Hand-over note, customer visit

The customer rents handling gantries to packing plants. The units go up, come down and go up again several times a year, with different fitters and careless users. They want a rack and pinion linear slide module as the long horizontal axis, supplied without motor. With other gantry builders we expect to sell 300 a year at a middle price.

What it must do
- Stroke 1,800 mm, payload 60 kg, 800 mm/s, 3 m/s², 280 N of thrust. Mounted flat, carriage upward.
- Payload centre of mass within 30 mm of the middle of the tooling plate and 150 mm above it.
- Return to a position within 0.1 mm, approached from the same side.
- 20,000 hours, moving half the time, indoors and dry, with some cardboard dust.

What it must fit
- Their servo: 750 W, 2.4 N·m at 3,000 rpm, threefold peak; pilot 70, four M6 on a 90 mm circle, shaft 19 × 40.
- A flat gantry beam, bolted from below into size 6 slot nuts at any place along the length.
- Their fork light switches, 5 mm gap, on M3 nuts, movable along the stroke.
- A 120 × 120 mm tooling plate, drilled to our pattern. Tools overhang the sides from 50 mm above its mounting face.
- Four cables or hoses of up to 7 mm, all entering at one end, where a ladder reaches.

Limits
- 2,600 long, 240 wide, 190 high, without motor and with the carriage anywhere.
- 35 kg without motor, for two fitters.
- The motor and everything that turns must come off on the gantry with hex keys.

Our side: a general machine works with sheet metal, welding, turning, milling, grinding and gear cutting. Outside suppliers cover castings, mouldings, extrusions, heat treatment, coatings and standard machine elements.

**Design reasoning**

**What the axis has to push**

The moving mass is 60 kg of payload, about 6 kg of carriage and drive, 3 kg of motor and 3 kg of chain and cable: 72 kg. At 3 m/s² that takes 216 N, so the 280 N asked for leaves 64 N for seals and cable drag.

The servo gives 2.4 N·m. Straight onto a pinion of about 22 mm radius that is only 108 N, so I need a reducer. With 3:1 the output is 6.8 N·m against 6.2 needed, which is too thin. With 10:1 the motor would run at 3,430 rpm, above its rating. At 5:1 it runs at 1,714 rpm and gives 2.4 × 5 × 0.95 = 11.4 N·m, or 512 N at the rack. The threefold peak is about 1,535 N, and I size the load path for that.

**Which way the pinion stands**

With the rack's teeth upward, the pinion's axis lies across and the gearbox hangs out sideways. A 98 mm gearbox beside a 130 mm base, with the cable tray on the other side, already makes about 300 mm before the motor. The limit is 240. So I lay the rack on its side, back against a ledge and teeth inward, and stand the gearbox upright on the carriage. The height becomes 166.5 mm.

The rack is a bought helical one, module 1.5, 15 × 15 × 2,000, in tempered C45. Its 5 mm tooth pitch makes the travel per turn a round number. The pinion sits between the rack and the opposite ledge, 49 mm apart. With 28 teeth it measures 47.6 over the tips and can be slid out of mesh. With 30 it would measure 50.7 and could not. One turn is 140 mm.

**One body for rails, rack and beam**

A flat aluminium plate 20 mm thick would weigh 15 kg and still need a shoulder for the rack, slots and end threads. An extruded channel in 6063-T6 weighs about 10 kg and has the slots, screw ports and hollow ledges from the die. At 640 m a year the die is worth buying.

Extruded faces are not true enough for rails, so the rail seats, rack seat and shoulders are milled in one set-up: the second rail's seat within 0.03 mm, the rack's shoulder within 0.02. The length adds up as 280 of carriage, 24 of buffers, 1,800 of stroke and 18 spare at each end: 2,140 mm.

Two size 15 profile rails stand 80 mm apart with four blocks. The worst block, at the far end of the carriage with the payload off centre and accelerating, carries about 0.7 kN. Against a rating of 7.8 kN that gives 50 × (7.8/0.7)³, or about 69,000 km. The duty is at most 10,000 h × 0.8 m/s = 28,800 km. Only the left rail lies against its shoulder. The right one stands 0.5 clear and is set parallel to it, since two shoulders would fight each other.

**The carriage and setting the mesh**

The carriage is a milled 6061-T6 plate, 280 × 138 × 15. The near 136 mm carries the drive, and the other 144 mm is the tooling face. The drive area is 3 mm lower, and the step guides the gearbox as it slides across.

I could bolt the gearbox straight to the carriage, but its pilot would then fix the mesh at whatever the tolerances give. So it sits on a separate 10 mm seat with four slots, which moves 0.5 mm toward the rack and 3.5 away. Fully back, the pinion is 0.5 clear of the rack and 0.9 short of the other ledge, and the whole drive lifts off, its pinion passing through a 58 mm window. Four M5 screws at 4 kN each grip with 2.4 kN at a friction of 0.15. The peak tooth force across the plate is 1.65 kN.

The middle of the rack's teeth lies 56.5 mm below the front bearing's, and the bearings are 40 mm apart. The front one therefore sees 2.4 times the tooth force, and with the tilt from the helical thrust an estimated 4.3 kN at peak against a static rating of 8.3. The pinion is 16MnCr5, hobbed and case-hardened, because each of its teeth works far more often than any rack tooth. A 6 mm key drives it, and an M8 screw and a washer in a recess hold it up against the shaft's shoulder.

**Cables from one end**

Anchoring the drag chain at mid-travel would roughly halve it. But it would put the cable joint a metre out along the beam, where no ladder stands. I anchor it at the near end and accept a longer chain. With its 68 links about 0.2 m of upper run is left over at the far stop, and the loop runs past the far end plate. A shelf carries it there, ending 170 mm beyond that plate.

The loop's height is a choice between cables and tools. A bend radius of 75 would suit ordinary servo cable, but puts the chain's top 120 mm above the tooling face, and tools overhang from 50. With the chain's pins 67 mm apart the top is at 37. The price is a bend radius of 33.

The tray is 1.5 mm DC01, cut by laser, folded and powder coated, in two lengths of 750 because our brake won't take 1,500. Six folded brackets hold the trays and the shelf to the base. A folded bracket carries the chain's moving end, its foot sunk below the tooling face. A small stainless flag on the left edge trips the switches, which clamp into a T-slot in the base's side.

**Building and servicing**

The order is:
1. Master rail, second rail, then the rack with one spring pin and sixteen M5.
2. Blocks run on from the near end, then the carriage plate.
3. The drive, built on the bench, is lowered clear of the rack, slid into mesh, set to 0.1 mm backlash at the tightest place and locked.
4. End plates with buffers, flag, tray brackets, trays and shelf, then the chain, and last its bracket on the carriage.

On the gantry, four seat screws free the motor, gearbox and pinion together.

**Check against the brief**

- Stroke: met, 1,836 mm between buffers.
- Careless users: missed at the ends of the travel, where nothing catches a loaded carriage that runs in at full speed.
- Thrust and speed: met, 512 N at rated torque, 1,714 rpm at the motor.
- Payload: met on the guides, as worked above.
- Size: met, 2,322 × 211 × 166.5 mm against 2,600 × 240 × 190, over shelf, flag, tray and gearbox.
- Mass: 29 kg estimated against 35; to be weighed.
- Motor, beam and switches: met, with the given flange, two size 6 slots and an M3 slot, whose nuts are slid in with an end plate off.
- Tooling plate: met for tools that overhang left and right, 138 × 144 of face less the chain bracket's pocket, chain top 37 above it. Toward the drive the gearbox stands 105 above the face, 9 mm from the plate, so I must ask the customer whether tools overhang there too; if they do, the carriage must be lengthened to move the plate away from the gearbox.
- Cables: met for room, 28 mm of cable in 38 of width, entering at the near end.
- Hex keys: met for motor, gearbox and pinion.
- Different fitters: open. Whoever refits the drive must set the backlash again, and the seat has no stop that keeps it; one has to be designed.
- Repeatability: to be tested. From opposite sides it would miss: the mesh may open to 0.2 mm, and 8 arcmin in the gearbox adds 0.05.
- Life: met on the guides; gearbox and tempered rack to be tested.
- Dust: to be tested. The blocks have wipers, but the channel is open and the rack will collect dirt. A cover or a brush for the rack isn't in the model yet and has to be worked out.
- Price: not costed.

Weak spots, of which I accept only the last:
- Common servo cables are not rated for a 33 mm radius, so the customer would have to buy special ones. I have to ask them; if they refuse, the chain's radius and height must change.
- The buffers hold the motor's rated push at roughly 2 MPa, but not the 23 J of a loaded carriage at full speed. The controller must brake first. At peak torque that takes 15 mm before the rotor's own inertia, about 17 with it, out of 18 spare. The last 1 mm gives switch and controller about 1.25 ms to react, which isn't shown to be enough; their delay has to be added to the sum. A power cut or a wrong setting takes that braking away, so I won't release the module until shock absorbers that take the whole blow, the servo's push included, replace the rubber buffers still in the model, and the end plates are shown to hold them. Over a stroke of 12 mm the blow is 23 J from the carriage, 3 from the rotor and 18 from the servo's peak push: 44 J, or at least 3.7 kN. Each end plate hangs on four M4 screws, all below the line of that blow, and the slot nuts have to pass it on to the beam. The absorbers' stroke and rating, the plate, its screws and the number of nuts have to be worked out together.
- At the near stop the chain's upper run spans about 1.1 m unsupported, and its sag needs a test with the cables in. If it drops the 42 mm to the lower run, a support must be added.
- Changing the rack means taking the module off its beam, because the pin is driven out from below.

design.py (build123d, millimetres) builds the pieces and their assembly, and ends with product, the parts list, where each made piece names the folder of its shop programs. Its other words: bodies: what moves as one, the first standing still; joins: how the copies of a body hold; joints: a tree, each at 0 in the pose drawn; stops: copies that meet at the end of a range; loops: pins that close a linkage; couples: gears, screws, belts and cables; order: each copy with the way it comes from, and how far; show: about six seconds of the product at work; stands: false if it is held, hung or bolted down; mounted: what a wall, door or bench holds; limp: a chain's hinge; part_of: the larger machine; in_place: wound, tied or threaded where it sits; carries: the load of its use; yearly: how many are made in a year; spec: the ratings, loads, sizes and flows of such a product; tools: tool points with their payload; unit: two parts of one bought reducer or screw; tolerances: datums, sizes and fits that matter, by piece. Part 1 of 2:

FILE: design.py
"""Rack and pinion linear slide module, 130 wide, 1800 stroke, with no motor fitted."""
import math

from build123d import *


UP = (Align.CENTER, Align.CENTER, Align.MIN)
DOWN = (Align.CENTER, Align.CENTER, Align.MAX)
SIDES = (-1, 1)
CLEARANCE = {3: 3.4, 4: 4.5, 5: 5.5, 6: 6.6, 8: 9}  # ISO 273, medium
THREAD_PITCH = {2: 0.4, 3: 0.5, 4: 0.7, 5: 0.8, 6: 1, 8: 1.25}
CAP_HEAD = {3: (5.5, 2.5), 4: (7, 3), 5: (8.5, 4), 6: (10, 5)}  # ISO 4762: head, key
BUTTON_HEAD = {2: (3.5, 1.1, 1.3), 3: (5.7, 1.65, 2), 4: (7.6, 2.2, 2.5), 8: (14, 4.4, 5)}  # ISO 7380: head, height, key
LOCK_WASHER, LOCK_WASHER_T = {5: (5.1, 8.8), 6: (6.1, 9.9)}, 1.6  # DIN 7980: bore, outside
ANCHOR_WASHER = (4.3, 9, 0.8)  # ISO 7089 M4
EDGE = 0.3  # broken edges of the milled plates

# Base: an open extruded channel; x across, y along it from the near end
BASE_L, BASE_W, BASE_H = 2140, 130, 48
WALL = 7
FLOOR_Z = 8
LEDGE_X, LEDGE_Z = 32, 24  # the two ledges that carry the rails
STEP_W, STEP_H = 5, 1  # low step along the right ledge
RELIEF_W, RELIEF_H = 66, 3  # the underside stands on two feet
SIDE_SLOT_Z = 26
SIDE_SLOT = (3.2, 1.5, 5.8, 5)  # T-slot for the ISO 4032 M3 nuts of switches: mouth, lip, chamber, depth
FOOT_SLOT_X = 55
FOOT_SLOT = (6.2, 2, 11, 7)  # T-slot for size 6 profile nuts
SIDE_LINE_Z, SIDE_LINE_R = 7, 0.6  # fine groove along each side
PORTS = [(60.5, 41), (43, 8)]  # screw ports for the end plates, M4
PORT_CORE, PORT_SLIT, PORT_THREAD = 3.3, 2, 12
VOID = [(35.5, 11), (BASE_W / 2 - WALL, 11), (BASE_W / 2 - WALL, 20), (50, 20), (45, 15.5), (35.5, 15.5)]  # hollow in each ledge
DIE_R = 0.4

# Guides: low size 15 profile rails, EGR15U, with EGH15CA blocks
RAIL_X, RAIL_Z = 40, 22.5
RAIL_W, RAIL_H, RAIL_WAIST, RAIL_CROWN = 15, 12.5, 11, 12
RAIL_PITCH, RAIL_END = 60, 20
RAIL_GAP = 2  # to each end plate, for a cut length within 1 mm
RAIL_L = BASE_L - 2 * RAIL_GAP
RAIL_BORE, RAIL_SINK = 7.5, 5.3
RAIL_FLOAT = 0.5  # the right rail stands clear of its shoulder, and is set parallel to the left one
RAIL_YS = list(range(RAIL_END, BASE_L, RAIL_PITCH))
SHOULDER_X = {-1: RAIL_X + RAIL_W / 2, 1: RAIL_X + RAIL_W / 2 + RAIL_FLOAT}
BLOCK_W, BLOCK_H, BLOCK_GAP, BLOCK_L = 34, 24, 4.5, 39.8
BLOCK_HOLES, BLOCK_THREAD = 26, 6
BLOCK_PLAY = 0.05
CAP_L, SEAL_L = 6.5, 2
GREASE_Z = 18.5
SEAL_SCREW_X, SEAL_SCREW_Z, SEAL_SCREW_L, SEAL_THREAD = 13, 9.5, 12, 5
NIPPLE_THREAD, NIPPLE_HEAD = 6, 1.5

# Rack and pinion: helical, normal module 1.5, 5 mm from tooth to tooth
MODULE, TOOTH_PITCH, PRESSURE_ANGLE = 1.5, 5, 20
HELIX = math.degrees(math.acos(math.pi * MODULE / TOOTH_PITCH))
LEAN = math.tan(math.radians(HELIX))
BACKLASH = 0.1
RACK_SIZE, RACK_Y, RACK_Z = 15, 22, 10
RACK_L = 2000  # a stock length
RACK_SHORT = 0.3  # off each end, so that a further section can be butted on pitch
RACK_HOLE_X, RACK_HOLE_PITCH = 6, 125
RACK_BORE, RACK_SINK = 9, 6
RACK_HOLES = [RACK_HOLE_PITCH * (k + 0.5) for k in range(RACK_L // RACK_HOLE_PITCH)]
DOWEL_D, DOWEL_L, DOWEL_WALL, DOWEL_CHAMFER, DOWEL_SLIT = 5, 20, 1, 1, 0.6  # ISO 8752
DOWEL_END = 32
RACK_DOWELS = [DOWEL_END, RACK_L - DOWEL_END]
RACK_SCREWS = [(RACK_HOLE_X - LEDGE_X, RACK_Y + y) for y in RACK_HOLES]
# The ledge lines the rack up and the screws' grip carries the thrust; one spring pin, driven flush in the near hole, places it lengthwise
RACK_PIN = (RACK_HOLE_X - LEDGE_X, RACK_Y + DOWEL_END)
PINION_TEETH, PINION_FACE = 28, 17  # 140 mm a turn; 47.6 over the tips, it passes the 49 between rack and right ledge
PINION_R = PINION_TEETH * TOOTH_PITCH / (2 * math.pi)
PINION_HUB_D, PINION_RECESS_D, PINION_RECESS = 36, 30, 10
PINION_CHAMFER, PINION_FILLET, QUENCH_R = 0.5, 1, 0.5
END_WASHER_D, END_WASHER_T = 28, 4

# Carriage: y from its near edge, z from the blocks' tops
CARRIAGE_Y, CARRIAGE_Z = 342, RAIL_Z + BLOCK_H
CARRIAGE_L, CARRIAGE_W, CARRIAGE_T = 280, 138, 15
DRIVE_L, DRIVE_T = 136, 12  # the drive area lies lower than the payload face
REBATE_X, REBATE_H = 57, 3  # clears the walls of the base
BLOCK_END = 33
BLOCK_YS = (BLOCK_END, CARRIAGE_L - BLOCK_END)
BLOCK_SCREWS = [(s * RAIL_X + i * BLOCK_HOLES / 2, y + j * BLOCK_HOLES / 2) for y in BLOCK_YS for s in SIDES for i in SIDES for j in SIDES]
BLOCK_SCREW_Z, BLOCK_SCREW_BORE = 7, 8
PINION_WINDOW_D = 58
PAYLOAD_X, PAYLOAD_Y, PAYLOAD_PITCH, PAYLOAD_BACK_Y = 43, 205, 50, 263
PAYLOAD_HOLES = [(s * PAYLOAD_X, PAYLOAD_Y + j * PAYLOAD_PITCH / 2) for s in SIDES for j in SIDES] + [(k * PAYLOAD_X, PAYLOAD_BACK_Y) for k in (-1, 0, 1)]
PAYLOAD_DOWELS = [(s * PAYLOAD_X, PAYLOAD_Y) for s in SIDES]

# Gearbox seat: slides across in four slots to set the mesh
SEAT_W, SEAT_L, SEAT_T, SEAT_CORNER = 116, 90, 10, 1.5
SEAT_SLOTS = [(i * 51.5, j * 30) for i in SIDES for j in SIDES]
SEAT_ADJUST, SEAT_LEAD_IN = 4, 0.5
BACK_OFF = 2 * MODULE + 0.5  # at the slots' end the pinion is 0.5 out of the rack and 0.9 short of the right ledge
SEAT_SCREWS = [(x + BACK_OFF - SEAT_ADJUST / 2, y) for x, y in SEAT_SLOTS]
DRIVE_X = RACK_SIZE - MODULE - LEDGE_X + PINION_R
DRIVE_Y = DRIVE_L - SEAT_L / 2
GEARBOX_Z = CARRIAGE_Z + DRIVE_T + SEAT_T

# Planetary gearbox, size 90, 5:1: z from its foot
GEARBOX_W, HOUSING_H, GEARBOX_H, FOOT_T = 90, 44, 98, 7
CORNER_D, WAIST_D, WAIST_Z = 116, 105, (61, 70)
FOOT_CIRCLE, SCALLOP_R, GEARBOX_EDGE = 100, 8, 0.6
PILOT_D, PILOT_H, PILOT_PLAY = 80, 8, 0.03
SHAFT_D, SHAFT_END, SHAFT_SHOULDER, SHAFT_THREAD, SHAFT_PLAY = 22, -48, -12, 19, 0.02
KEY_W, KEY_L, KEY_SUNK, KEYWAY_DEPTH = 6, 28, 3.5, 2.8  # DIN 6885 A
KEY_Z = (SHAFT_END + SHAFT_SHOULDER) / 2
PINION_L = GEARBOX_Z + SHAFT_SHOULDER - RACK_Z
MOTOR_PILOT_D, MOTOR_CIRCLE, MOTOR_SHAFT_D, MOTOR_SHAFT_L, MOTOR_THREAD = 70, 90, 19, 41, 12  # takes an 80 mm servo flange
SOCKET_Z = 72
TIE_ANGLE, TIE_BORE, TIE_SEAT_Z, TIE_L = 32, 9.5, 85, 50  # four M5 hold the adapter to the housing
PLUG_D, PLUG_HOLE_D, PLUG_RIM = 18, 14, 0.8
COLLAR_D, COLLAR_BORE, COLLAR_Z, COLLAR_H, SLIT = 46, 24, 75, 14, 1.5
CLAMP_X, CLAMP_Z, CLAMP_SEAT = 17, COLLAR_Z + COLLAR_H / 2, 6
INPUT_ANGLE = 160  # where the collar's slit points
SUN_TEETH, PLANET_TEETH, GEAR_MODULE = 18, 27, 1
RING_TEETH = SUN_TEETH + 2 * PLANET_TEETH
RATIO = 1 + RING_TEETH / SUN_TEETH
ORBIT_R = GEAR_MODULE * (SUN_TEETH + PLANET_TEETH) / 2
PLANET_Z, PLANET_W, PLANET_BORE, PLANET_PIN_D, THRUST_T = 18.5, 16, 14, 10, 0.5
CARRIER_D, CARRIER_Z, CARRIER_TOP, CARRIER_EYE = 66, 13, 40, 22
SPIGOT_D = 76  # centres the adapter in the housing
JOURNAL_D, SHOULDER_D, SHOULDER_H, ABUTMENT_D = 30, 34, 1, 43
LIP_SEAL_D, LIP_SEAL_W = 47, 6
# The carrier is shut in between a 6006 in the housing and a 6906 in the adapter, 40 apart. They take 2.4 and 1.4 times
# the tooth force: 4.3 and 2.6 kN at a 750 W servo's threefold peak, against static ratings of 8.3 and 5 kN.
FRONT_BEARING = FRONT_BEARING_D, FRONT_BEARING_W, FRONT_BALL_D, FRONT_BALLS = 55, 13, 7, 11  # 6006
BEARING = BEARING_D, BEARING_W, BALL_D, BALLS = 47, 9, 4.8, 14  # 6906
FRONT_BEARING_Z, REAR_BEARING_Z, INPUT_BEARING_Z = CARRIER_Z - SHOULDER_H - FRONT_BEARING_W, CARRIER_TOP + SHOULDER_H, 55
# Two circlips lock the input bearing: groove diameter, thickness, width
SHAFT_CLIP, BORE_CLIP, CLIP_PLAY = (28.6, 1.5, 3.5), (49.5, 1.75, 4.4), 0.1  # DIN 471 30 and DIN 472 47

# End plates and buffers
END_T, END_H, END_CORNER = 6, 59, 2
END_BORE, END_SINK = 7.5, 4
END_SCREWS = [(s * x, z) for s in SIDES for x, z in PORTS]
BUFFER_D, BUFFER_L, BUFFER_Z, BUFFER_PLATE = 15, 12, 49.5, 1.2
TRAVEL = [BUFFER_L - CARRIAGE_Y, BASE_L - BUFFER_L - CARRIAGE_L - CARRIAGE_Y]

# Chain tray and its brackets; every bend's inside radius is one thickness
SHEET_T, SHEET_CORNER = 1.5, 2
TRAY_X, TRAY_Y, TRAY_Z = 72, 96, 5
TRAY_W, TRAY_H, TRAY_CORNER = 66, 26, 5
TRAY_L, TRAY_COUNT = 750, 2  # one tray of 1500 is longer than the brake
TRAY_STARTS = [TRAY_Y + TRAY_L * k for k in range(TRAY_COUNT)]
TRAY_SCREW_X = 9
SHELF_L, SHELF_LIP = 720, 9  # as wide as the tray, it carries and guides the lower run and the loop up to the far stop
SHELF_Y = TRAY_Y + TRAY_L * TRAY_COUNT
ARM_T, ARM_W, ARM_L, ARM_H, ARM_PITCH, ARM_END = 3, 40, 48, 24, 22, 210  # tray brackets
ARM_YS = [start + y for start, length in (*[(start, TRAY_L) for start in TRAY_STARTS], (SHELF_Y, SHELF_L)) for y in (ARM_END, length - ARM_END)]
ARM_Z, ARM_SCREW_Z = TRAY_Z - ARM_T, 17.5  # two M4 each, tapped through the right wall into the ledge's hollow
ARM_HOLES = [s * ARM_PITCH / 2 for s in SIDES]
ARM_SCREW_YS = [y + dy for y in ARM_YS for dy in ARM_HOLES]

# Drag chain, closed on its outer side, with crossbars on the inner one. Its cables must be rated to flex at a radius of 33.
# At the far stop its loop stands 160 beyond the end plate, over the shelf: that room is part of the module's length.
LINK_PITCH, LINK_W, LINK_H, LINK_INSIDE = 36, 50, 25, 38
LINK_COUNT, LINK_BEND = 68, 66
LINK_PIN_D, LINK_PLAY, LINK_SKIN, LINK_BAR = 8, 0.2, 2, 17
BAR_PANEL, BAR_SEAM, BAR_RELIEF = (20, 7), 0.6, 0.3  # a sunk panel in each crossbar, and a seam at each of its ends
CHAIN_X, CHAIN_RISE = 110.5, 67
CHAIN_Z = TRAY_Z + SHEET_T + LINK_H / 2
FIXED_PIN_Y, MOVING_PIN_Y = 136, CARRIAGE_Y + 197
ANCHOR_L, ANCHOR_FLOOR, ANCHOR_NOSE, NOSE_R = 32, 3, 12, 7
ANCHOR_HOLES = [(-14, -24), (0, -17), (14, -24)]
FIXED_SCREWS, MOVING_SCREWS = ANCHOR_HOLES[:2], ANCHOR_HOLES[::2]
TONGUE_X, TONGUE_W, TONGUE_L = 9, 6, 15  # for cable ties
CLINCH_HOLE = 5.4

# Chain bracket and sensor flag, y from the carriage's near edge
BRACKET_Y, BRACKET_L, BRACKET_T = 142, 60, 2
BRACKET_FOOT_X, BRACKET_WEB_X = 51, 71
BRACKET_OUT_X, BRACKET_SKIRT = 137, 22
POCKET_Z, POCKET_ROOM, POCKET_R = 10, 2, 5.5  # the foot and its screw heads lie below the payload face
POCKET_X, POCKET_YS = BRACKET_FOOT_X - POCKET_ROOM, (BRACKET_Y - POCKET_ROOM, BRACKET_Y + BRACKET_L + POCKET_ROOM)
BRACKET_RISE = CHAIN_Z + CHAIN_RISE - LINK_H / 2 - CARRIAGE_Z - POCKET_Z
BRACKET_SCREWS = [(62, BRACKET_Y + BRACKET_L / 2 + s * 20) for s in SIDES]
BRACKET_NUTS = [(CHAIN_X + x, MOVING_PIN_Y - CARRIAGE_Y + y) for x, y in MOVING_SCREWS]
FLAG_T, FLAG_W, FLAG_FOOT, FLAG_DOWN, FLAG_BLADE, FLAG_CORNER = 1, 24, 9, 19, 14, 1
FLAG_KNEE, FLAG_SLANT = 6.5, 20
FORK_OFF = 7  # from the wall to the middle of the 5 mm gap of a T-shaped fork switch, type EE-SX672
FLAG_Y, FLAG_Z, FLAG_THREAD = 165, 10, 7
FLAG_HOLES = [s * 7 for s in SIDES]


def polar(radius, angle):
    return radius * math.cos(math.radians(angle)), radius * math.sin(math.radians(angle))


FOOT_SCREWS = [polar(FOOT_CIRCLE / 2, 45 + 90 * k) for k in range(4)]
TIE_SCREWS = [polar(MOTOR_CIRCLE / 2, TIE_ANGLE + 90 * k) for k in range(4)]


# ---------------------------------------------------------------- sketches

def outline(*points):
    """A face through the points, whichever way round they go."""
    area = sum(a[0] * b[1] - b[0] * a[1] for a, b in zip(points, points[1:] + points[:1]))
    return Face(Wire.make_polygon(points if area > 0 else points[::-1]))


def span(x0, x1, y0, y1):
    return outline((x0, y0), (x1, y0), (x1, y1), (x0, y1))


def base_section(stock=0.0):
    """The channel across its length, with so much stock left on the seats of rails and rack."""
    side, inner, pad = BASE_W / 2, BASE_W / 2 - WALL, RACK_SIZE - 2.5 * MODULE - LEDGE_X
    corner = (stock - LEDGE_X, RACK_Z + stock)
    with BuildSketch() as section:
        add(span(-side, side, 0, BASE_H))
        add(span(-inner, inner, LEDGE_Z, BASE_H), mode=Mode.SUBTRACT)
        add(span(-RELIEF_W / 2, RELIEF_W / 2, 0, RELIEF_H), mode=Mode.SUBTRACT)
        add(outline((stock - LEDGE_X, LEDGE_Z), corner, (pad, RACK_Z + stock), (pad, FLOOR_Z), (LEDGE_X - STEP_W, FLOOR_Z),
                    (LEDGE_X - STEP_W, FLOOR_Z + STEP_H), (LEDGE_X, FLOOR_Z + STEP_H), (LEDGE_X, LEDGE_Z)), mode=Mode.SUBTRACT)
        for s in SIDES:
            mouth, lip, chamber, depth = SIDE_SLOT
            add(span(s * side, s * (side - lip), SIDE_SLOT_Z - mouth / 2, SIDE_SLOT_Z + mouth / 2), mode=Mode.SUBTRACT)
            add(span(s * (side - lip), s * (side - depth), SIDE_SLOT_Z - chamber / 2, SIDE_SLOT_Z + chamber / 2), mode=Mode.SUBTRACT)
            mouth, lip, chamber, depth = FOOT_SLOT
            add(span(s * FOOT_SLOT_X - mouth / 2, s * FOOT_SLOT_X + mouth / 2, 0, lip), mode=Mode.SUBTRACT)
            add(span(s * FOOT_SLOT_X - chamber / 2, s * FOOT_SLOT_X + chamber / 2, lip, depth), mode=Mode.SUBTRACT)
            add(outline(*[(s * x, z) for x, z in VOID]), mode=Mode.SUBTRACT)
        fillet([v for v in section.vertices() if not math.isclose(v.Y, corner[1])], DIE_R)
        add(span(stock - SHOULDER_X[-1], SHOULDER_X[1] - stock, RAIL_Z + stock, LEDGE_Z), mode=Mode.SUBTRACT)
        (wall_x, wall_z), (foot_x, foot_z) = PORTS
        for s in SIDES:
            add(span(s * wall_x, s * inner, wall_z - PORT_SLIT / 2, wall_z + PORT_SLIT / 2), mode=Mode.SUBTRACT)
            add(span(s * foot_x - PORT_SLIT / 2, s * foot_x + PORT_SLIT / 2, foot_z, VOID[0][1]), mode=Mode.SUBTRACT)
        with Locations(*END_SCREWS):
            Circle(PORT_CORE / 2, mode=Mode.SUBTRACT)
        with Locations((-side, SIDE_LINE_Z), (side, SIDE_LINE_Z)):
            Circle(SIDE_LINE_R, mode=Mode.SUBTRACT)
    return section.sketch


def rail_section(play=0.0):
    """The rail's foot, waist and head with its four ball tracks, grown by the play."""
    wide, waist, crown = RAIL_W / 2 + play, RAIL_WAIST / 2 + play, RAIL_CROWN / 2 + play
    half = [(wide, 0), (wide, 4), (waist, 6), (waist, 7.5), (wide, 9.5), (wide, 11 + play), (crown, RAIL_H + play)]
    return outline(*half, *[(-x, z) for x, z in half[::-1]])


def gear_section(teeth, module, helix=0.0, backlash=BACKLASH, addendum=1.0, dedendum=1.25):
    """Involute teeth across the axis, one of them on +x."""
    slant = math.cos(math.radians(helix))
    pitch_r = teeth * module / slant / 2
    pressure = math.atan(math.tan(math.radians(PRESSURE_ANGLE)) / slant)
    base_r, tip_r, root_r = pitch_r * math.cos(pressure), pitch_r + addendum * module, pitch_r - dedendum * module

    def half(radius):
        roll = math.acos(min(base_r / radius, 1))
        return math.degrees(math.pi / (2 * teeth) - backlash / (2 * pitch_r) + math.tan(pressure) - pressure - math.tan(roll) + roll)

    foot_r = max(base_r, root_r)
    radii = [foot_r + (tip_r - foot_r) * (k / 4) ** 1.5 for k in range(5)]
    with BuildSketch() as section:
        with BuildLine():
            for k in range(teeth):
                at, step = 360 * k / teeth, 360 / teeth
                for s in SIDES:
                    Spline(*[polar(r, at + s * half(r)) for r in radii])
                    if root_r < base_r:
                        Line(polar(root_r, at + s * half(root_r)), polar(base_r, at + s * half(base_r)))
                ThreePointArc(polar(tip_r, at - half(tip_r)), polar(tip_r, at), polar(tip_r, at + half(tip_r)))
                ThreePointArc(polar(root_r, at + half(root_r)), polar(root_r, at + step / 2), polar(root_r, at + step - half(root_r)))
        make_face()
    return section.sketch


def folded_section(path, thickness):
    """Sheet that lies to the left of a path, bent at each of its corners."""
    points = [Vector(p) for p in path]
    ways = [(b - a).normalized() for a, b in zip(points, points[1:])]
    lefts = [Vector(-w.Y, w.X) for w in ways]
    others = [p + (a + b) * (thickness / (1 + a.dot(b))) for p, a, b in zip(points, [Vector(), *lefts], [*lefts, Vector()])]
    with BuildSketch() as section:
        add(outline(*[(p.X, p.Y) for p in points + others[::-1]]))
        for k in range(1, len(points) - 1):
            outside, inside = (points[k], others[k]) if ways[k - 1].cross(ways[k]).Z > 0 else (others[k], points[k])
            fillet(section.vertices().sort_by_distance(inside)[0], thickness)
            fillet(section.vertices().sort_by_distance(outside)[0], 2 * thickness)
    return section.sketch


# ---------------------------------------------------------------- made pieces

def make_base():
    with BuildPart() as base:
        extrude(Plane.XZ * base_section(), amount=BASE_L, dir=(0, 1, 0))
        with Locations(*[(s * RAIL_X, y, RAIL_Z) for s in SIDES for y in RAIL_YS]):
            Cylinder(4 / 2, RAIL_Z - VOID[-1][1], align=DOWN, mode=Mode.SUBTRACT)
        with Locations(*RACK_SCREWS):
            Cylinder(5 / 2, RACK_Z, align=UP, mode=Mode.SUBTRACT)
        with Locations(RACK_PIN):
            Cylinder(DOWEL_D / 2, RACK_Z, align=UP, mode=Mode.SUBTRACT)
        with Locations(Plane.YZ.offset(BASE_W / 2)), Locations(*[(y, ARM_SCREW_Z) for y in ARM_SCREW_YS]):
            Cylinder(4 / 2, WALL, align=DOWN, mode=Mode.SUBTRACT)
        with Locations(Plane.XZ, Plane.XZ.offset(PORT_THREAD - BASE_L)), Locations(*END_SCREWS):
            Cylinder(4 / 2, PORT_THREAD, align=DOWN, mode=Mode.SUBTRACT)
    return base.part


def make_end_plate():
    """Lies on its inner face; y is its height."""
    with BuildPart() as plate:
        with BuildSketch() as shape:
            Rectangle(BASE_W, END_H, align=(Align.CENTER, Align.MIN))
            chamfer(shape.vertices().group_by(Axis.Y)[-1], END_CORNER)
        extrude(amount=END_T)
        chamfer(plate.edges().filter_by(Plane.XY), EDGE)
        with Locations(*[(x, y, END_T) for x, y in END_SCREWS]):
            CounterBoreHole(CLEARANCE[4] / 2, END_BORE / 2, END_SINK)
        with Locations(*[(s * RAIL_X, BUFFER_Z) for s in SIDES]):
            Hole(4 / 2)
    return plate.part


def make_pinion():
    """Left-hand teeth at the foot of a long hub, which reaches up to the shoulder of the gearbox's shaft."""
    twist = -math.degrees(PINION_FACE * LEAN / PINION_R)
    teeth = gear_section(PINION_TEETH, MODULE, HELIX).face().rotate(Axis.Z, -twist / 2)
    with BuildPart() as pinion:
        add(Solid.extrude_linear_with_rotation(teeth, (0, 0, 0), (0, 0, PINION_FACE), twist))
        with BuildSketch(Plane.XZ) as hub:
            add(span(0, PINION_HUB_D / 2 + 2, PINION_RECESS, PINION_FACE))
            add(span(0, PINION_HUB_D / 2, PINION_RECESS, PINION_L))
            fillet(hub.vertices().sort_by_distance((PINION_HUB_D / 2, PINION_FACE))[0], PINION_FILLET)
            chamfer(hub.vertices().sort_by_distance((0, 0))[-1], PINION_CHAMFER)
        revolve(axis=Axis.Z)
        with BuildSketch(Plane.XZ) as bore:
            r, corner = SHAFT_D / 2, (PINION_RECESS_D / 2, PINION_RECESS)
            add(outline((0, 0), (corner[0], 0), corner, (r, PINION_RECESS), (r, PINION_L - PINION_CHAMFER), (r + PINION_CHAMFER, PINION_L), (0, PINION_L)))
            fillet(bore.vertices().sort_by_distance(corner)[0], QUENCH_R)
        revolve(axis=Axis.Z, mode=Mode.SUBTRACT)
        with BuildSketch():
            RectangleRounded(SHAFT_D / 2 + KEYWAY_DEPTH, KEY_W, QUENCH_R, align=(Align.MIN, Align.CENTER))
        extrude(amount=PINION_L, mode=Mode.SUBTRACT)
    return pinion.part


def make_end_washer():
    with BuildPart() as washer:
        Cylinder(END_WASHER_D / 2, END_WASHER_T, align=UP)
        Hole(CLEARANCE[8] / 2)
    return washer.part


def make_carriage_plate():
    side = CARRIAGE_W / 2
    with BuildPart() as plate:
        extrude(span(-side, side, 0, CARRIAGE_L), amount=CARRIAGE_T)
        extrude(Plane.XY.offset(DRIVE_T) * span(-side, side, 0, DRIVE_L), amount=CARRIAGE_T, mode=Mode.SUBTRACT)
        for s in SIDES:
            extrude(span(s * REBATE_X, s * side, 0, CARRIAGE_L), amount=REBATE_H, mode=Mode.SUBTRACT)
        chamfer(plate.edges().group_by(Axis.Z)[-1], EDGE)
        with BuildSketch(Plane.XY.offset(POCKET_Z)) as pocket:
            add(span(POCKET_X, side, *POCKET_YS))
            fillet(pocket.vertices().group_by(Axis.X)[0], POCKET_R)
        extrude(amount=CARRIAGE_T, mode=Mode.SUBTRACT)
        with Locations(*[(x, y, CARRIAGE_T) for x, y in BLOCK_SCREWS]):
            CounterBoreHole(CLEARANCE[4] / 2, BLOCK_SCREW_BORE / 2, CARRIAGE_T - BLOCK_SCREW_Z)
        with Locations((DRIVE_X, DRIVE_Y)):
            Hole(PINION_WINDOW_D / 2)
            with Locations(*SEAT_SCREWS):
                Hole(5 / 2)
        with Locations(*PAYLOAD_HOLES):
            Hole(5 / 2)
        with Locations(*PAYLOAD_DOWELS):
            Hole(DOWEL_D / 2)
        with Locations(*BRACKET_SCREWS):
            Hole(4 / 2)
        with Locations(Plane.YZ.offset(-side)), Locations(*[(FLAG_Y + y, FLAG_Z) for y in FLAG_HOLES]):
            Cylinder(3 / 2, FLAG_THREAD, align=UP, mode=Mode.SUBTRACT)
            Cylinder((3 - THREAD_PITCH[3]) / 2, FLAG_THREAD + 3 * THREAD_PITCH[3], align=UP, mode=Mode.SUBTRACT)
    return plate.part


def make_gearbox_seat():
    with BuildPart() as seat:
        with BuildSketch() as shape:
            Rectangle(SEAT_W, SEAT_L)
            chamfer(shape.vertices(), SEAT_CORNER)
        extrude(amount=SEAT_T)
        chamfer(seat.edges().filter_by(Plane.XY), EDGE)
        Hole(PILOT_D / 2)  # H7, for the pilot of a size 90 gearbox
        chamfer(seat.edges().filter_by(GeomType.CIRCLE), SEAT_LEAD_IN)
        with Locations(*FOOT_SCREWS):
            Hole(6 / 2)
        with BuildSketch(), Locations(*SEAT_SLOTS):
            SlotCenterToCenter(SEAT_ADJUST, CLEARANCE[5])
        extrude(amount=SEAT_T, mode=Mode.SUBTRACT)
    return seat.part


TRAY_PATH = [(0, TRAY_H), (0, 0), (TRAY_W, 0), (TRAY_W, TRAY_H)]
SHELF_PATH = [*TRAY_PATH[:-1], (TRAY_W, SHELF_LIP)]
TRAY_HOLES, SHELF_HOLES = ([(TRAY_SCREW_X, y + dy) for y in (ARM_END, length - ARM_END) for dy in ARM_HOLES] for length in (TRAY_L, SHELF_L))
TRAY_NUTS = [(CHAIN_X - TRAY_X + x, FIXED_PIN_Y - TRAY_Y + y) for x, y in FIXED_SCREWS]


def make_chain_tray():
    with BuildPart() as tray:
        extrude(Plane.XZ * folded_section(TRAY_PATH, SHEET_T), amount=TRAY_L, dir=(0, 1, 0))
        fillet(tray.edges().filter_by(Axis.X).group_by(Axis.Z)[-1], TRAY_CORNER)
        with Locations(*TRAY_HOLES):
            Hole(CLEARANCE[3] / 2)
        with Locations(*TRAY_NUTS):
            Hole(CLINCH_HOLE / 2)
    return tray.part


def make_chain_shelf():
    with BuildPart() as shelf:
        extrude(Plane.XZ * folded_section(SHELF_PATH, SHEET_T), amount=SHELF_L, dir=(0, 1, 0))
        *_, lip_ends, wall_ends = shelf.edges().filter_by(Axis.X).group_by(Axis.Z)
        fillet(lip_ends + wall_ends, TRAY_CORNER)
        with Locations(*SHELF_HOLES):
            Hole(CLEARANCE[3] / 2)
    return shelf.part


ARM_PATH = [(0, ARM_H), (0, 0), (ARM_L, 0)]


def make_tray_bracket():
    with BuildPart() as bracket:
        extrude(Plane.XZ * folded_section(ARM_PATH, ARM_T), amount=ARM_W / 2, both=True)
        fillet(bracket.edges().filter_by(Axis.X).group_by(Axis.Z)[-1] + bracket.edges().filter_by(Axis.Z).group_by(Axis.X)[-1], SHEET_CORNER)
        with Locations(*[(TRAY_X + TRAY_SCREW_X - BASE_W / 2, y) for y in ARM_HOLES]):
            Hole(3 / 2)
        with Locations(Plane.YZ), Locations(*[(y, ARM_SCREW_Z - ARM_Z) for y in ARM_HOLES]):
            Hole(CLEARANCE[4] / 2)
    return bracket.part


BRACKET_PATH = [(BRACKET_FOOT_X, 0), (BRACKET_WEB_X + BRACKET_T, 0), (BRACKET_WEB_X + BRACKET_T, BRACKET_RISE - BRACKET_T),
                (BRACKET_OUT_X - BRACKET_T, BRACKET_RISE - BRACKET_T), (BRACKET_OUT_X - BRACKET_T, BRACKET_RISE - BRACKET_SKIRT)]


def make_chain_bracket():
    """A foot sunk into the carriage, a shelf for the chain's moving end, and a skirt that stiffens it."""
    with BuildPart() as bracket:
        extrude(Plane.XZ * folded_section(BRACKET_PATH, BRACKET_T), amount=BRACKET_L, dir=(0, 1, 0))
        fillet(bracket.edges().filter_by(Axis.X).group_by(Axis.Z)[0] + bracket.edges().filter_by(Axis.Z).group_by(Axis.X)[0], SHEET_CORNER)
        with Locations(*[(x, y - BRACKET_Y) for x, y in BRACKET_SCREWS]):
            Hole(CLEARANCE[4] / 2)
        with Locations(*[(x, y - BRACKET_Y) for x, y in BRACKET_NUTS]):
            Hole(CLINCH_HOLE / 2)
    return bracket.part


FLAG_SET = BASE_W / 2 + FORK_OFF - CARRIAGE_W / 2 - FLAG_T / 2
FLAG_PATH = [(-FLAG_FOOT / 2, 0), (FLAG_KNEE, 0), (FLAG_KNEE + FLAG_SET / math.tan(math.radians(FLAG_SLANT)), FLAG_SET), (FLAG_DOWN, FLAG_SET)]


def flag_corners(tip):
    """The foot with the blade at one end of it, clockwise."""
    x, y = FLAG_FOOT / 2, FLAG_W / 2
    return [(-x, -y), (-x, y), (x, y), (x, FLAG_BLADE - y), (tip, FLAG_BLADE - y), (tip, -y)]


def make_sensor_flag():
    """Lies on its foot; x runs down from the screws. Its upright blade passes through fork switches on the side slot; none is fitted."""
    with BuildPart() as flag:
        extrude(Plane.XZ * folded_section(FLAG_PATH, FLAG_T), amount=FLAG_W / 2, both=True)
        with BuildSketch() as shape:
            add(outline(*flag_corners(FLAG_DOWN)))
            fillet(shape.vertices(), FLAG_CORNER)
        extrude(amount=FLAG_SET + FLAG_T, mode=Mode.INTERSECT)
        with Locations(*[(0, y) for y in FLAG_HOLES]):
            Hole(CLEARANCE[3] / 2)
    return flag.part


# ---------------------------------------------------------------- bought: rack and guides

def make_rack():
    """Back at x = 0, teeth toward +x, z from mid-height. Both ends run along the middle of a gap."""
    flank = math.tan(math.radians(PRESSURE_ANGLE)) / math.cos(math.radians(HELIX))
    root_x, tip, root = RACK_SIZE - 2.25 * MODULE, TOOTH_PITCH / 4 - MODULE * flank, TOOTH_PITCH / 4 + 1.25 * MODULE * flank
    tooth = [(root_x, -root), (RACK_SIZE, -tip), (RACK_SIZE, tip), (root_x, root)]
    teeth = [(x, y + TOOTH_PITCH * (k + 0.5)) for k in range(RACK_L // TOOTH_PITCH) for x, y in tooth]
    with BuildPart() as rack:
        with BuildSketch(Plane((0, -LEAN * RACK_SIZE / 2, -RACK_SIZE / 2))):
            add(outline((0, RACK_SHORT), (root_x, RACK_SHORT), *teeth, (root_x, RACK_L - RACK_SHORT), (0, RACK_L - RACK_SHORT)))
        extrude(amount=RACK_SIZE * math.hypot(1, LEAN), dir=Vector(0, LEAN, 1).normalized())
        with Locations(*[(RACK_HOLE_X, y, RACK_SIZE / 2) for y in RACK_HOLES]):
            CounterBoreHole(CLEARANCE[5] / 2, RACK_BORE / 2, RACK_SINK)
        with Locations(*[(RACK_HOLE_X, y) for y in RACK_DOWELS]):
            Hole(DOWEL_D / 2)
    return rack.part


def make_guide_rail():
    holes = [(0, y - RAIL_GAP, RAIL_H) for y in RAIL_YS]
    with BuildPart() as rail:
        extrude(Plane.XZ * rail_section(), amount=RAIL_L, dir=(0, 1, 0))
        with Locations(*holes):
            CounterBoreHole(CLEARANCE[4] / 2, RAIL_BORE / 2, RAIL_SINK, RAIL_H)
        chamfer(rail.edges().filter_by(GeomType.CIRCLE).group_by(Axis.Z)[-1], EDGE)
    return rail.part


def block_section(inset, play):
    with BuildSketch() as section:
        add(span(inset - BLOCK_W / 2, BLOCK_W / 2 - inset, BLOCK_GAP, BLOCK_H - inset))
        chamfer(section.vertices(), 0.6)
        add(rail_section(play), mode=Mode.SUBTRACT)
    return Plane.XZ * section.sketch


def make_guide_block():
    with BuildPart() as block:
        extrude(block_section(0, BLOCK_PLAY), amount=BLOCK_L / 2, both=True)
        with Locations((0, 0, BLOCK_H)), GridLocations(BLOCK_HOLES, BLOCK_HOLES, 2, 2):
            Cylinder(4 / 2, BLOCK_THREAD, align=DOWN, mode=Mode.SUBTRACT)
        with Locations((0, 0, SEAL_SCREW_Z)), GridLocations(2 * SEAL_SCREW_X, BLOCK_L - SEAL_THREAD, 2, 2):
            Cylinder(2 / 2, SEAL_THREAD, rotation=(90, 0, 0), mode=Mode.SUBTRACT)
    return block.part


def block_end(length, play):
    """A slice of a block's end, from y = 0 outward to -length, with the grease port and the holes of two screws."""
    with BuildPart() as end:
        extrude(block_section(0.3, play), amount=length, dir=(0, -1, 0))
        with Locations(Plane.XZ):
            with Locations((0, GREASE_Z)):
                Hole(4 / 2)
            with Locations(*[(s * SEAL_SCREW_X, SEAL_SCREW_Z) for s in SIDES]):
                Hole(2 / 2)
    return end.part


def make_block_return_cap():
    return block_end(CAP_L, 0.3)


def make_block_wiper():
    return block_end(SEAL_L, BLOCK_PLAY)


def make_wiper_screw():
    return button_screw(2, SEAL_SCREW_L)


def make_grease_plug():
    with BuildPart() as plug:
        Cylinder(4 / 2, NIPPLE_THREAD, align=DOWN)
        Cylinder(2.6, 1, align=UP)
        with BuildSketch(Plane.XY.offset(1)):
            RegularPolygon(1, 6, major_radius=False)
        extrude(amount=-2.5, mode=Mode.SUBTRACT)
    return plug.part


def make_grease_nipple():
    """Funnel type, M4, in the block's outer end: a pointed nozzle reaches it, and it stays clear of the buffer."""
    with BuildPart() as nipple:
        Cylinder(4 / 2, NIPPLE_THREAD, align=DOWN)
        with BuildSketch():
            RegularPolygon(5 / 2, 6, major_radius=False)
        extrude(amount=NIPPLE_HEAD)
        with Locations((0, 0, NIPPLE_HEAD)):
            CounterSinkHole(0.6, 1.7, counter_sink_angle=90)
    return nipple.part


# ---------------------------------------------------------------- bought: gearbox

def make_gearbox_housing():
    """Foot flange, pilot, seat of the front bearing and ring gear in one piece."""
    ring_z, scallop = PLANET_Z - 1.5, FOOT_SCREWS[0][0] - SCALLOP_R
    with BuildPart() as housing:
        with BuildSketch():
            Rectangle(GEARBOX_W, GEARBOX_W)
            Circle(CORNER_D / 2, mode=Mode.INTERSECT)
        extrude(amount=HOUSING_H)
        with BuildSketch(Plane.XY.offset(FOOT_T)), PolarLocations(0, 4), Locations((scallop, scallop)):
            RectangleRounded(4 * SCALLOP_R, 4 * SCALLOP_R, SCALLOP_R, align=Align.MIN)
        extrude(amount=HOUSING_H, mode=Mode.SUBTRACT)
        uprights = housing.edges().filter_by(Axis.Z).group_by(Axis.Z)[-1]
        chamfer(uprights.sort_by_distance((0, 0, HOUSING_H))[-8:], GEARBOX_EDGE)
        Cylinder((PILOT_D - PILOT_PLAY) / 2, PILOT_H, align=DOWN)
        chamfer(housing.edges().group_by(Axis.Z)[0], 0.8)
        Hole(LIP_SEAL_D / 2)
        for d, low, high in ((FRONT_BEARING_D, FRONT_BEARING_Z, ring_z), (SPIGOT_D, CARRIER_Z - SHOULDER_H, ring_z), (SPIGOT_D, CARRIER_TOP, HOUSING_H)):
            with Locations((0, 0, low)):
                Cylinder(d / 2, high - low, align=UP, mode=Mode.SUBTRACT)
        gaps = gear_section(RING_TEETH, GEAR_MODULE, backlash=-BACKLASH, addendum=1.25, dedendum=0.8)
        extrude(Plane.XY.offset(ring_z) * gaps, amount=HOUSING_H, dir=(0, 0, 1), mode=Mode.SUBTRACT)
        with Locations(*FOOT_SCREWS):
            Hole(CLEARANCE[6] / 2)
        with Locations(*[(x, y, TIE_SEAT_Z - TIE_L - 2) for x, y in TIE_SCREWS]):
            Cylinder(5 / 2, HOUSING_H, align=UP, mode=Mode.SUBTRACT)
    return housing.part


def make_gearbox_adapter():
    """The black head: the carrier's rear bearing and the input bearing below, the motor socket above."""
    web_z, (groove_d, clip_t, _) = REAR_BEARING_Z + BEARING_W, BORE_CLIP
    turned = outline((WAIST_D / 2, HOUSING_H), (WAIST_D / 2, WAIST_Z[0]), (CORNER_D / 2, WAIST_Z[1]), (CORNER_D / 2, GEARBOX_H),
                     (MOTOR_PILOT_D / 2 + 0.6, GEARBOX_H), (MOTOR_PILOT_D / 2, GEARBOX_H - 0.6), (MOTOR_PILOT_D / 2, SOCKET_Z),
                     (BEARING_D / 2, SOCKET_Z), (BEARING_D / 2, INPUT_BEARING_Z), (ABUTMENT_D / 2, INPUT_BEARING_Z), (ABUTMENT_D / 2, web_z),
                     (BEARING_D / 2, web_z), (BEARING_D / 2, REAR_BEARING_Z), (SPIGOT_D / 2, REAR_BEARING_Z), (SPIGOT_D / 2, HOUSING_H))
    with BuildPart() as adapter:
        revolve(Plane.XZ * turned, Axis.Z)
        Box(GEARBOX_W, GEARBOX_W, GEARBOX_H, align=UP, mode=Mode.INTERSECT)
        chamfer(adapter.faces().sort_by(Axis.Z)[-1].outer_wire().edges(), GEARBOX_EDGE)
        with Locations((0, 0, INPUT_BEARING_Z + BEARING_W)):
            Cylinder(groove_d / 2, clip_t + CLIP_PLAY, align=UP, mode=Mode.SUBTRACT)
        with Locations((0, 0, GEARBOX_H)):
            with PolarLocations(MOTOR_CIRCLE / 2, 4, 45):
                Cylinder(6 / 2, MOTOR_THREAD, align=DOWN, mode=Mode.SUBTRACT)
            with Locations(*TIE_SCREWS):
                CounterBoreHole(CLEARANCE[5] / 2, TIE_BORE / 2, GEARBOX_H - TIE_SEAT_Z)
        with Locations(Plane.YZ), Locations((CLAMP_X, CLAMP_Z)):
            Cylinder(PLUG_HOLE_D / 2, GEARBOX_W, align=DOWN, mode=Mode.SUBTRACT)
    return adapter.part


def make_gearbox_plug():
    """Shuts the hole through which a key reaches the clamp screw."""
    with BuildPart() as plug:
        Cylinder(PLUG_HOLE_D / 2, 5, align=DOWN)
        Cone(PLUG_D / 2, PLUG_D / 2 - PLUG_RIM, PLUG_RIM, align=UP)
        with Locations((0, 0, PLUG_RIM)):
            Cylinder(PLUG_HOLE_D / 2 - 1, 3, align=DOWN, mode=Mode.SUBTRACT)
    return plug.part


def make_gearbox_output_shaft():
    """One piece with the cage that carries the planets, which has a journal on each side."""
    low, high = PLANET_Z - THRUST_T, PLANET_Z + PLANET_W + THRUST_T
    r, collar_z, top = (SHAFT_D - SHAFT_PLAY) / 2, CARRIER_Z - SHOULDER_H, REAR_BEARING_Z + BEARING_W
    turned = outline((0, SHAFT_END), (r - 1, SHAFT_END), (r, SHAFT_END + 1), (r, SHAFT_SHOULDER), (JOURNAL_D / 2, SHAFT_SHOULDER),
                     (JOURNAL_D / 2, collar_z), (SHOULDER_D / 2, collar_z), (SHOULDER_D / 2, CARRIER_Z), (CARRIER_D / 2, CARRIER_Z),
                     (CARRIER_D / 2, CARRIER_TOP), (SHOULDER_D / 2, CARRIER_TOP), (SHOULDER_D / 2, REAR_BEARING_Z), (JOURNAL_D / 2, REAR_BEARING_Z),
                     (JOURNAL_D / 2, top), (CARRIER_EYE / 2, top), (CARRIER_EYE / 2, low), (0, low))
    with BuildPart() as shaft:
        revolve(Plane.XZ * turned, Axis.Z)
        with PolarLocations(ORBIT_R, 3):
            with Locations((0, 0, low)):
                Cylinder(GEAR_MODULE * (PLANET_TEETH / 2 + 2.5), high - low, align=UP, mode=Mode.SUBTRACT)
            with Locations((0, 0, CARRIER_Z)):
                Cylinder(PLANET_PIN_D / 2, CARRIER_TOP - CARRIER_Z, align=UP, mode=Mode.SUBTRACT)
        with Locations((0, 0, SHAFT_END)):
            Cylinder(8 / 2, SHAFT_THREAD, align=UP, mode=Mode.SUBTRACT)
        with BuildSketch(Plane.YZ.offset(SHAFT_D / 2 - KEY_SUNK)), Locations((0, KEY_Z)):
            SlotOverall(KEY_L, KEY_W, rotation=90)
        extrude(amount=KEY_W, mode=Mode.SUBTRACT)
    return shaft.part


# The drive as it stands: a pinion tooth in a gap of the rack, and the planets and the sun in mesh behind it
OUTPUT_ANGLE = math.degrees((CARRIAGE_Y + DRIVE_Y - RACK_Y - LEAN * (PINION_FACE - RACK_SIZE) / 2) % TOOTH_PITCH / PINION_R)
PLANET_ANGLES = [OUTPUT_ANGLE + 120 * k for k in range(3)]


def make_gearbox_sun_shaft():
    """The sun, and the slit hub that takes the motor's shaft."""
    top, neck, foot_z = COLLAR_Z + COLLAR_H, GEAR_MODULE * (SUN_TEETH / 2 - 1.5), INPUT_BEARING_Z - 4
    groove_d, clip_t, _ = SHAFT_CLIP
    turned = outline((0, PLANET_Z), (neck, PLANET_Z), (neck, foot_z), (JOURNAL_D / 2, foot_z),
                     (JOURNAL_D / 2, COLLAR_Z), (COLLAR_BORE / 2, COLLAR_Z), (COLLAR_BORE / 2, top),
                     (MOTOR_SHAFT_D / 2 + 0.5, top), (MOTOR_SHAFT_D / 2, top - 0.5), (MOTOR_SHAFT_D / 2, GEARBOX_H - MOTOR_SHAFT_L), (0, GEARBOX_H - MOTOR_SHAFT_L))
    teeth = Location((0, 0, PLANET_Z), RATIO * OUTPUT_ANGLE - INPUT_ANGLE) * gear_section(SUN_TEETH, GEAR_MODULE)
    with BuildPart() as shaft:
        with BuildSketch(Plane.XZ):
            add(turned)
            add(span(JOURNAL_D / 2, SHOULDER_D / 2, INPUT_BEARING_Z + BEARING_W, INPUT_BEARING_Z + BEARING_W + clip_t))
            add(span(groove_d / 2, JOURNAL_D / 2, INPUT_BEARING_Z - clip_t - CLIP_PLAY, INPUT_BEARING_Z), mode=Mode.SUBTRACT)
        revolve(axis=Axis.Z)
        extrude(teeth, amount=PLANET_W, dir=(0, 0, 1))
        with Locations((0, 0, COLLAR_Z)):
            Box(COLLAR_D, SLIT, COLLAR_H, align=UP, mode=Mode.SUBTRACT)
    return shaft.part


def make_gearbox_clamp_collar():
    with BuildPart() as collar:
        Cylinder(COLLAR_D / 2, COLLAR_H)
        Hole(COLLAR_BORE / 2)
        chamfer(collar.edges().group_by(Axis.Z)[-1], 0.5)
        Box(COLLAR_D, SLIT, COLLAR_H, align=(Align.MIN, Align.CENTER, Align.CENTER), mode=Mode.SUBTRACT)
        with Locations(Plane.XZ), Locations((CLAMP_X, 0)):
            Hole(5 / 2)
            Cylinder(CLEARANCE[5] / 2, COLLAR_D, align=DOWN, mode=Mode.SUBTRACT)
            with Locations((0, 0, -CLAMP_SEAT)):
                Cylinder(9 / 2, COLLAR_D, align=DOWN, mode=Mode.SUBTRACT)
    return collar.part


def make_gearbox_planet():
    with BuildPart() as planet:
        extrude(gear_section(PLANET_TEETH, GEAR_MODULE), amount=PLANET_W, dir=(0, 0, 1))
        Hole(PLANET_BORE / 2)
    return planet.part


def make_gearbox_planet_pin():
    with BuildPart() as pin:
        Cylinder(PLANET_PIN_D / 2, CARRIER_TOP - CARRIER_Z, align=UP)
        chamfer(pin.edges().filter_by(GeomType.CIRCLE), 0.5)
    return pin.part


def ring(bore, outside, thickness):
    with BuildPart() as part:
        Cylinder(outside / 2, thickness, align=UP)
        Hole(bore / 2)
    return part.part


def make_gearbox_needle_bearing():
    return ring(PLANET_PIN_D + 0.06, PLANET_BORE, PLANET_W)


def make_gearbox_thrust_washer():
    return ring(PLANET_PIN_D, PLANET_BORE + 4, THRUST_T - 0.05)


def race(outside, width, ball_d, _, side):
    """A ball bearing's inner (side -1) or outer ring."""
    pitch_r, depth = (JOURNAL_D + outside) / 4, (outside - JOURNAL_D) / 2
    with BuildPart() as part:
        with BuildSketch(Plane.XZ):
            add(span(pitch_r + side * depth / 5, pitch_r + side * depth / 2, 0, width))
            with Locations((pitch_r, width / 2)):
                Circle(ball_d / 2 + 0.04, mode=Mode.SUBTRACT)
        revolve(axis=Axis.Z)
    return part.part


def caged_balls(outside, width, ball_d, count):
    pitch_r = (JOURNAL_D + outside) / 4
    with BuildPart() as cage:
        with Locations((0, 0, width / 2)):
            Cylinder(pitch_r + 0.8, 1.2)
            Hole(pitch_r - 0.8)
            with PolarLocations(pitch_r, count, 180 / count):
                Sphere(ball_d / 2)
    return cage.part


def make_gearbox_front_bearing_inner_ring():
    return race(*FRONT_BEARING, side=-1)


def make_gearbox_front_bearing_outer_ring():
    return race(*FRONT_BEARING, side=1)


def make_gearbox_front_bearing_ball_cage():
    return caged_balls(*FRONT_BEARING)


def make_gearbox_bearing_inner_ring():
    return race(*BEARING, side=-1)


def make_gearbox_bearing_outer_ring():
    return race(*BEARING, side=1)


def make_gearbox_bearing_ball_cage():
    return caged_balls(*BEARING)


def circlip(groove_d, thickness, width, side):
    """An open ring that stands out of a shaft's groove (side 1) or a bore's."""
    with BuildPart() as clip:
        add(ring(*sorted((groove_d, groove_d + 2 * side * width)), thickness))
        Box(width, groove_d, thickness, align=(Align.CENTER, Align.MAX, Align.MIN), mode=Mode.SUBTRACT)
    return clip.part


def make_gearbox_shaft_circlip():
    return circlip(*SHAFT_CLIP, side=1)


def make_gearbox_bore_circlip():
    return circlip(*BORE_CLIP, side=-1)


def make_gearbox_lip_seal():
    inner, outer = JOURNAL_D / 2, LIP_SEAL_D / 2
    with BuildPart() as seal:
        revolve(Plane.XZ * outline((inner + 1, 0), (outer, 0), (outer, LIP_SEAL_W), (outer - 1.5, LIP_SEAL_W), (outer - 1.5, 1.5),
                                   (inner + 2.5, 1.5), (inner + 2, LIP_SEAL_W - 1), (inner, LIP_SEAL_W - 1.5), (inner, LIP_SEAL_W - 2)), Axis.Z)
    return seal.part


def make_gearbox_tie_screw():
    return cap_screw(5, TIE_L)


def make_gearbox_clamp_screw():
    return cap_screw(5, 16)


# ---------------------------------------------------------------- bought: drag chain and buffers

LAP_X = (LINK_W + LINK_INSIDE) / 4  # where the cheeks of two links lie on each other


def lap_room(way):
    """The room in which the next link's cheek swings about a pin at the origin; its slanted side is the bend stop."""
    r = LINK_H / 2 + LINK_PLAY
    start, along = polar(r, 90 + LINK_BEND), polar(LINK_H, LINK_BEND)
    points = [(0, 0), start, (start[0] + along[0], start[1] + along[1]), (LINK_H, LINK_H), (LINK_H, -LINK_H), (-6, -LINK_H), (-6, 0)]
    with BuildSketch() as room:
        Circle(r)
        add(outline(*[(way * y, z) for y, z in points]))
    return room.sketch


def pin_end_room(y):
    """What comes off the outside of both cheeks round a pair of pins."""
    with BuildPart() as room:
        with BuildSketch(Plane.YZ.offset(LAP_X - LINK_PLAY / 2)), Locations((y, 0)):
            add(lap_room(1))
            Circle((LINK_PIN_D - LINK_PLAY) / 2, mode=Mode.SUBTRACT)
        extrude(amount=LINK_W / 4)
        mirror(about=Plane.YZ)
    return room.part


def eye_end_room():
    """What comes off the inside of both cheeks round a pair of eyes."""
    with BuildPart() as room:
        with BuildSketch(Plane.YZ.offset(LINK_INSIDE / 2 - LINK_PLAY)):
            add(lap_room(-1))
        extrude(amount=LAP_X - LINK_INSIDE / 2 + 1.5 * LINK_PLAY)
        mirror(about=Plane.YZ)
        Cylinder(LINK_PIN_D / 2, LINK_W, rotation=(0, 90, 0))
    return room.part

def make_drag_chain_link():
    """Eyes at the origin, pins one pitch along y; it bends toward +z, the side of its crossbar."""
    top = LINK_H / 2
    with BuildPart() as link:
        with BuildSketch(Plane.YZ.offset(LINK_INSIDE / 2)), Locations((LINK_PITCH / 2, 0)):
            SlotCenterToCenter(LINK_PITCH, LINK_H)
        extrude(amount=(LINK_W - LINK_INSIDE) / 2)
        mirror(about=Plane.YZ)
        with BuildSketch(Plane.YZ) as across:
            add(span(LINK_PLAY / 2, LINK_PITCH - LINK_PLAY / 2, -top, LINK_SKIN - top))
            add(span((LINK_PITCH - LINK_BAR) / 2, (LINK_PITCH + LINK_BAR) / 2, top - LINK_SKIN, top))
            levels = across.vertices().group_by(Axis.Y)
            chamfer(levels[0] + levels[-1], 0.8)
        extrude(amount=LINK_INSIDE / 2, both=True)
        with BuildSketch(Plane.XY.offset(top)), Locations((0, LINK_PITCH / 2)):
            Rectangle(*BAR_PANEL)
            with GridLocations(LINK_INSIDE - BAR_SEAM, 0, 2, 1):
                Rectangle(BAR_SEAM, LINK_BAR)
        extrude(amount=-BAR_RELIEF, mode=Mode.SUBTRACT)
        add(eye_end_room(), mode=Mode.SUBTRACT)
        add(pin_end_room(LINK_PITCH), mode=Mode.SUBTRACT)
    return link.part


def chain_anchor(cheek, floor_end):
    """Two cheeks on a floor with three screw holes and two tongues, reaching from the pin toward -y."""
    top = LINK_H / 2
    with BuildPart() as anchor:
        with BuildSketch(Plane.YZ.offset(LINK_INSIDE / 2)):
            add(cheek)
            Circle(top)
        extrude(amount=(LINK_W - LINK_INSIDE) / 2)
        mirror(about=Plane.YZ)
        with BuildSketch(Plane.XY.offset(-top)):
            add(span(-LINK_INSIDE / 2, LINK_INSIDE / 2, -ANCHOR_L, floor_end))
            with Locations(*[(s * TONGUE_X, -ANCHOR_L - TONGUE_L) for s in SIDES]):
                Rectangle(TONGUE_W, TONGUE_L, align=(Align.CENTER, Align.MIN))
                Rectangle(TONGUE_W + 3, 3, align=(Align.CENTER, Align.MIN))
            with Locations(*ANCHOR_HOLES):
                Circle(CLEARANCE[4] / 2, mode=Mode.SUBTRACT)
        extrude(amount=ANCHOR_FLOOR)
    return anchor.part


def make_drag_chain_fixed_end():
    with BuildSketch() as cheek:
        add(span(-ANCHOR_L, 0, -LINK_H / 2, ANCHOR_NOSE - LINK_H / 2))
        fillet(cheek.vertices().group_by(Axis.X)[0].sort_by(Axis.Y)[-1], NOSE_R)
    with BuildPart() as end:
        add(chain_anchor(cheek.sketch, -LINK_PLAY / 2))
        add(pin_end_room(0), mode=Mode.SUBTRACT)
    return end.part


def make_drag_chain_moving_end():
    top = LINK_H / 2
    cheek = outline((0, -top), (0, top), (-top, top), (-ANCHOR_L, ANCHOR_NOSE - top), (-ANCHOR_L, -top))
    with BuildPart() as end:
        add(chain_anchor(cheek, (LINK_BAR - LINK_PITCH) / 2))
        add(eye_end_room(), rotation=(180, 0, 0), mode=Mode.SUBTRACT)
    return end.part


def make_buffer():
    with BuildPart() as buffer:
        with Locations((0, 0, BUFFER_PLATE)):
            Cylinder(BUFFER_D / 2, BUFFER_L - BUFFER_PLATE, align=UP)
        fillet(buffer.edges().sort_by(Axis.Z)[-1], 1.5)
    return buffer.part


def make_buffer_stud():
    with BuildPart() as stud:
        Cylinder(BUFFER_D / 2, BUFFER_PLATE, align=UP)
        Cylinder(4 / 2, END_T, align=DOWN)
        chamfer(stud.edges().sort_by(Axis.Z)[0], 0.5)
    return stud.part


# ---------------------------------------------------------------- bought: fasteners

def cap_screw(d, length):
    head, key = CAP_HEAD[d]
    with BuildPart() as screw:
        Cylinder(head / 2, d, align=UP)
        Cylinder(d / 2, length, align=DOWN)
        rims = screw.edges().filter_by(GeomType.CIRCLE).sort_by(Axis.Z)
        chamfer([rims[0], rims[-1]], d / 10)
        with BuildSketch(Plane.XY.offset(d)):
            RegularPolygon(key / 2, 6, major_radius=False)
        extrude(amount=-0.55 * d, mode=Mode.SUBTRACT)
    return screw.part


def button_screw(d, length):
    head, height, key = BUTTON_HEAD[d]
    with BuildPart() as screw:
        with BuildSketch(Plane.XZ):
            with BuildLine():
                Polyline((0.62 * key, height), (0, height), (0, -length), (0.4 * d, -length), (d / 2, d / 10 - length), (d / 2, 0), (head / 2, 0), (head / 2, 0.15 * height))
                RadiusArc((head / 2, 0.15 * height), (0.62 * key, height), -0.6 * head)
            make_face()
        revolve(axis=Axis.Z)
        with BuildSketch(Plane.XY.offset(height)):
            RegularPolygon(key / 2, 6, major_radius=False)
        extrude(amount=-0.6 * height, mode=Mode.SUBTRACT)
    return screw.part


def make_clinch_nut():
    with BuildPart() as nut:
        Cylinder(7.9 / 2, 2, align=UP)
        Cylinder(CLINCH_HOLE / 2, 0.9, align=DOWN)
        Hole(4 / 2)
    return nut.part


def make_rack_dowel():
    with BuildPart() as pin:
        with Locations((0, 0, -DOWEL_L / 2)):
            Cylinder(DOWEL_D / 2, DOWEL_L)
            chamfer(pin.edges().filter_by(GeomType.CIRCLE), DOWEL_CHAMFER, 0.5 * DOWEL_WALL)
            Cylinder(DOWEL_D / 2 - DOWEL_WALL, DOWEL_L, mode=Mode.SUBTRACT)
        with Locations((0, -DOWEL_D / 2, -DOWEL_L / 2)):
            Box(DOWEL_SLIT, DOWEL_D, DOWEL_L, mode=Mode.SUBTRACT)
    return pin.part


def make_pinion_key():
    with BuildPart() as key:
        with BuildSketch():
            SlotOverall(KEY_L, KEY_W)
        extrude(amount=KEY_W)
        chamfer(key.edges().filter_by(Plane.XY), EDGE)
    return key.part


def lock_washer(d):
    bore, outside = LOCK_WASHER[d]
    with BuildPart() as washer:
        add(ring(bore, outside, LOCK_WASHER_T))
        with Locations(Location((outside / 2, 0, LOCK_WASHER_T / 2), (30, 0, 0))):
            Box(outside, 0.3, outside, mode=Mode.SUBTRACT)
    return washer.part


# ---------------------------------------------------------------- places

def reach(rising, value, low, high):
    """Where a rising function takes the value."""
    for _ in range(40):
        middle = (low + high) / 2
        low, high = (middle, high) if rising(middle) < value else (low, middle)
    return middle


def chain_headings(travel):
    """Each link's heading with the carriage moved so far: 0 in the tray, equal bends round the loop, 180 in the upper run."""
    def headings(first, bend):
        return [min(max((k - first) * bend, 0), 180) for k in range(LINK_COUNT)]

    def run(angles, axis):
        return sum(polar(LINK_PITCH, a)[axis] for a in angles)

    def loop(first):
        return headings(first, reach(lambda bend: -run(headings(first, bend), 1), -CHAIN_RISE, 45, LINK_BEND))

    return loop(reach(lambda first: run(loop(first), 0), MOVING_PIN_Y + travel - FIXED_PIN_Y, 0, LINK_COUNT - 4))


def chain_bends(travel):
    angles = chain_headings(travel)
    return [b - a for a, b in zip([0, *angles], angles)]


HEADINGS, BENDS = chain_headings(0), chain_bends(0)
CHAIN_PINS = [(CHAIN_X, FIXED_PIN_Y + sum(polar(LINK_PITCH, a)[0] for a in HEADINGS[:k]), CHAIN_Z + sum(polar(LINK_PITCH, a)[1] for a in HEADINGS[:k]))
              for k in range(LINK_COUNT + 1)]

CARRIAGE = Pos(0, CARRIAGE_Y, CARRIAGE_Z)
GEARBOX = Pos(DRIVE_X, CARRIAGE_Y + DRIVE_Y, GEARBOX_Z)
OUTPUT, INPUT = GEARBOX * Rot(0, 0, OUTPUT_ANGLE), GEARBOX * Rot(0, 0, INPUT_ANGLE)
PLANETS = [GEARBOX * Pos(*polar(ORBIT_R, a)) * Rot(0, 0, a * (1 - RING_TEETH / PLANET_TEETH)) for a in PLANET_ANGLES]
BEARINGS = [GEARBOX * Pos(0, 0, z) for z in (FRONT_BEARING_Z, REAR_BEARING_Z, INPUT_BEARING_Z)]
PINION = OUTPUT * Pos(0, 0, SHAFT_SHOULDER - PINION_L)
BLOCKS = [Pos(s * RAIL_X, CARRIAGE_Y + y, RAIL_Z) * Rot(0, 0, turn) for y, turn in zip(BLOCK_YS, (0, 180)) for s in SIDES]
BLOCK_ENDS = [block * Rot(0, 0, turn) * Pos(0, -BLOCK_L / 2, 0) for block in BLOCKS for turn in (0, 180)]
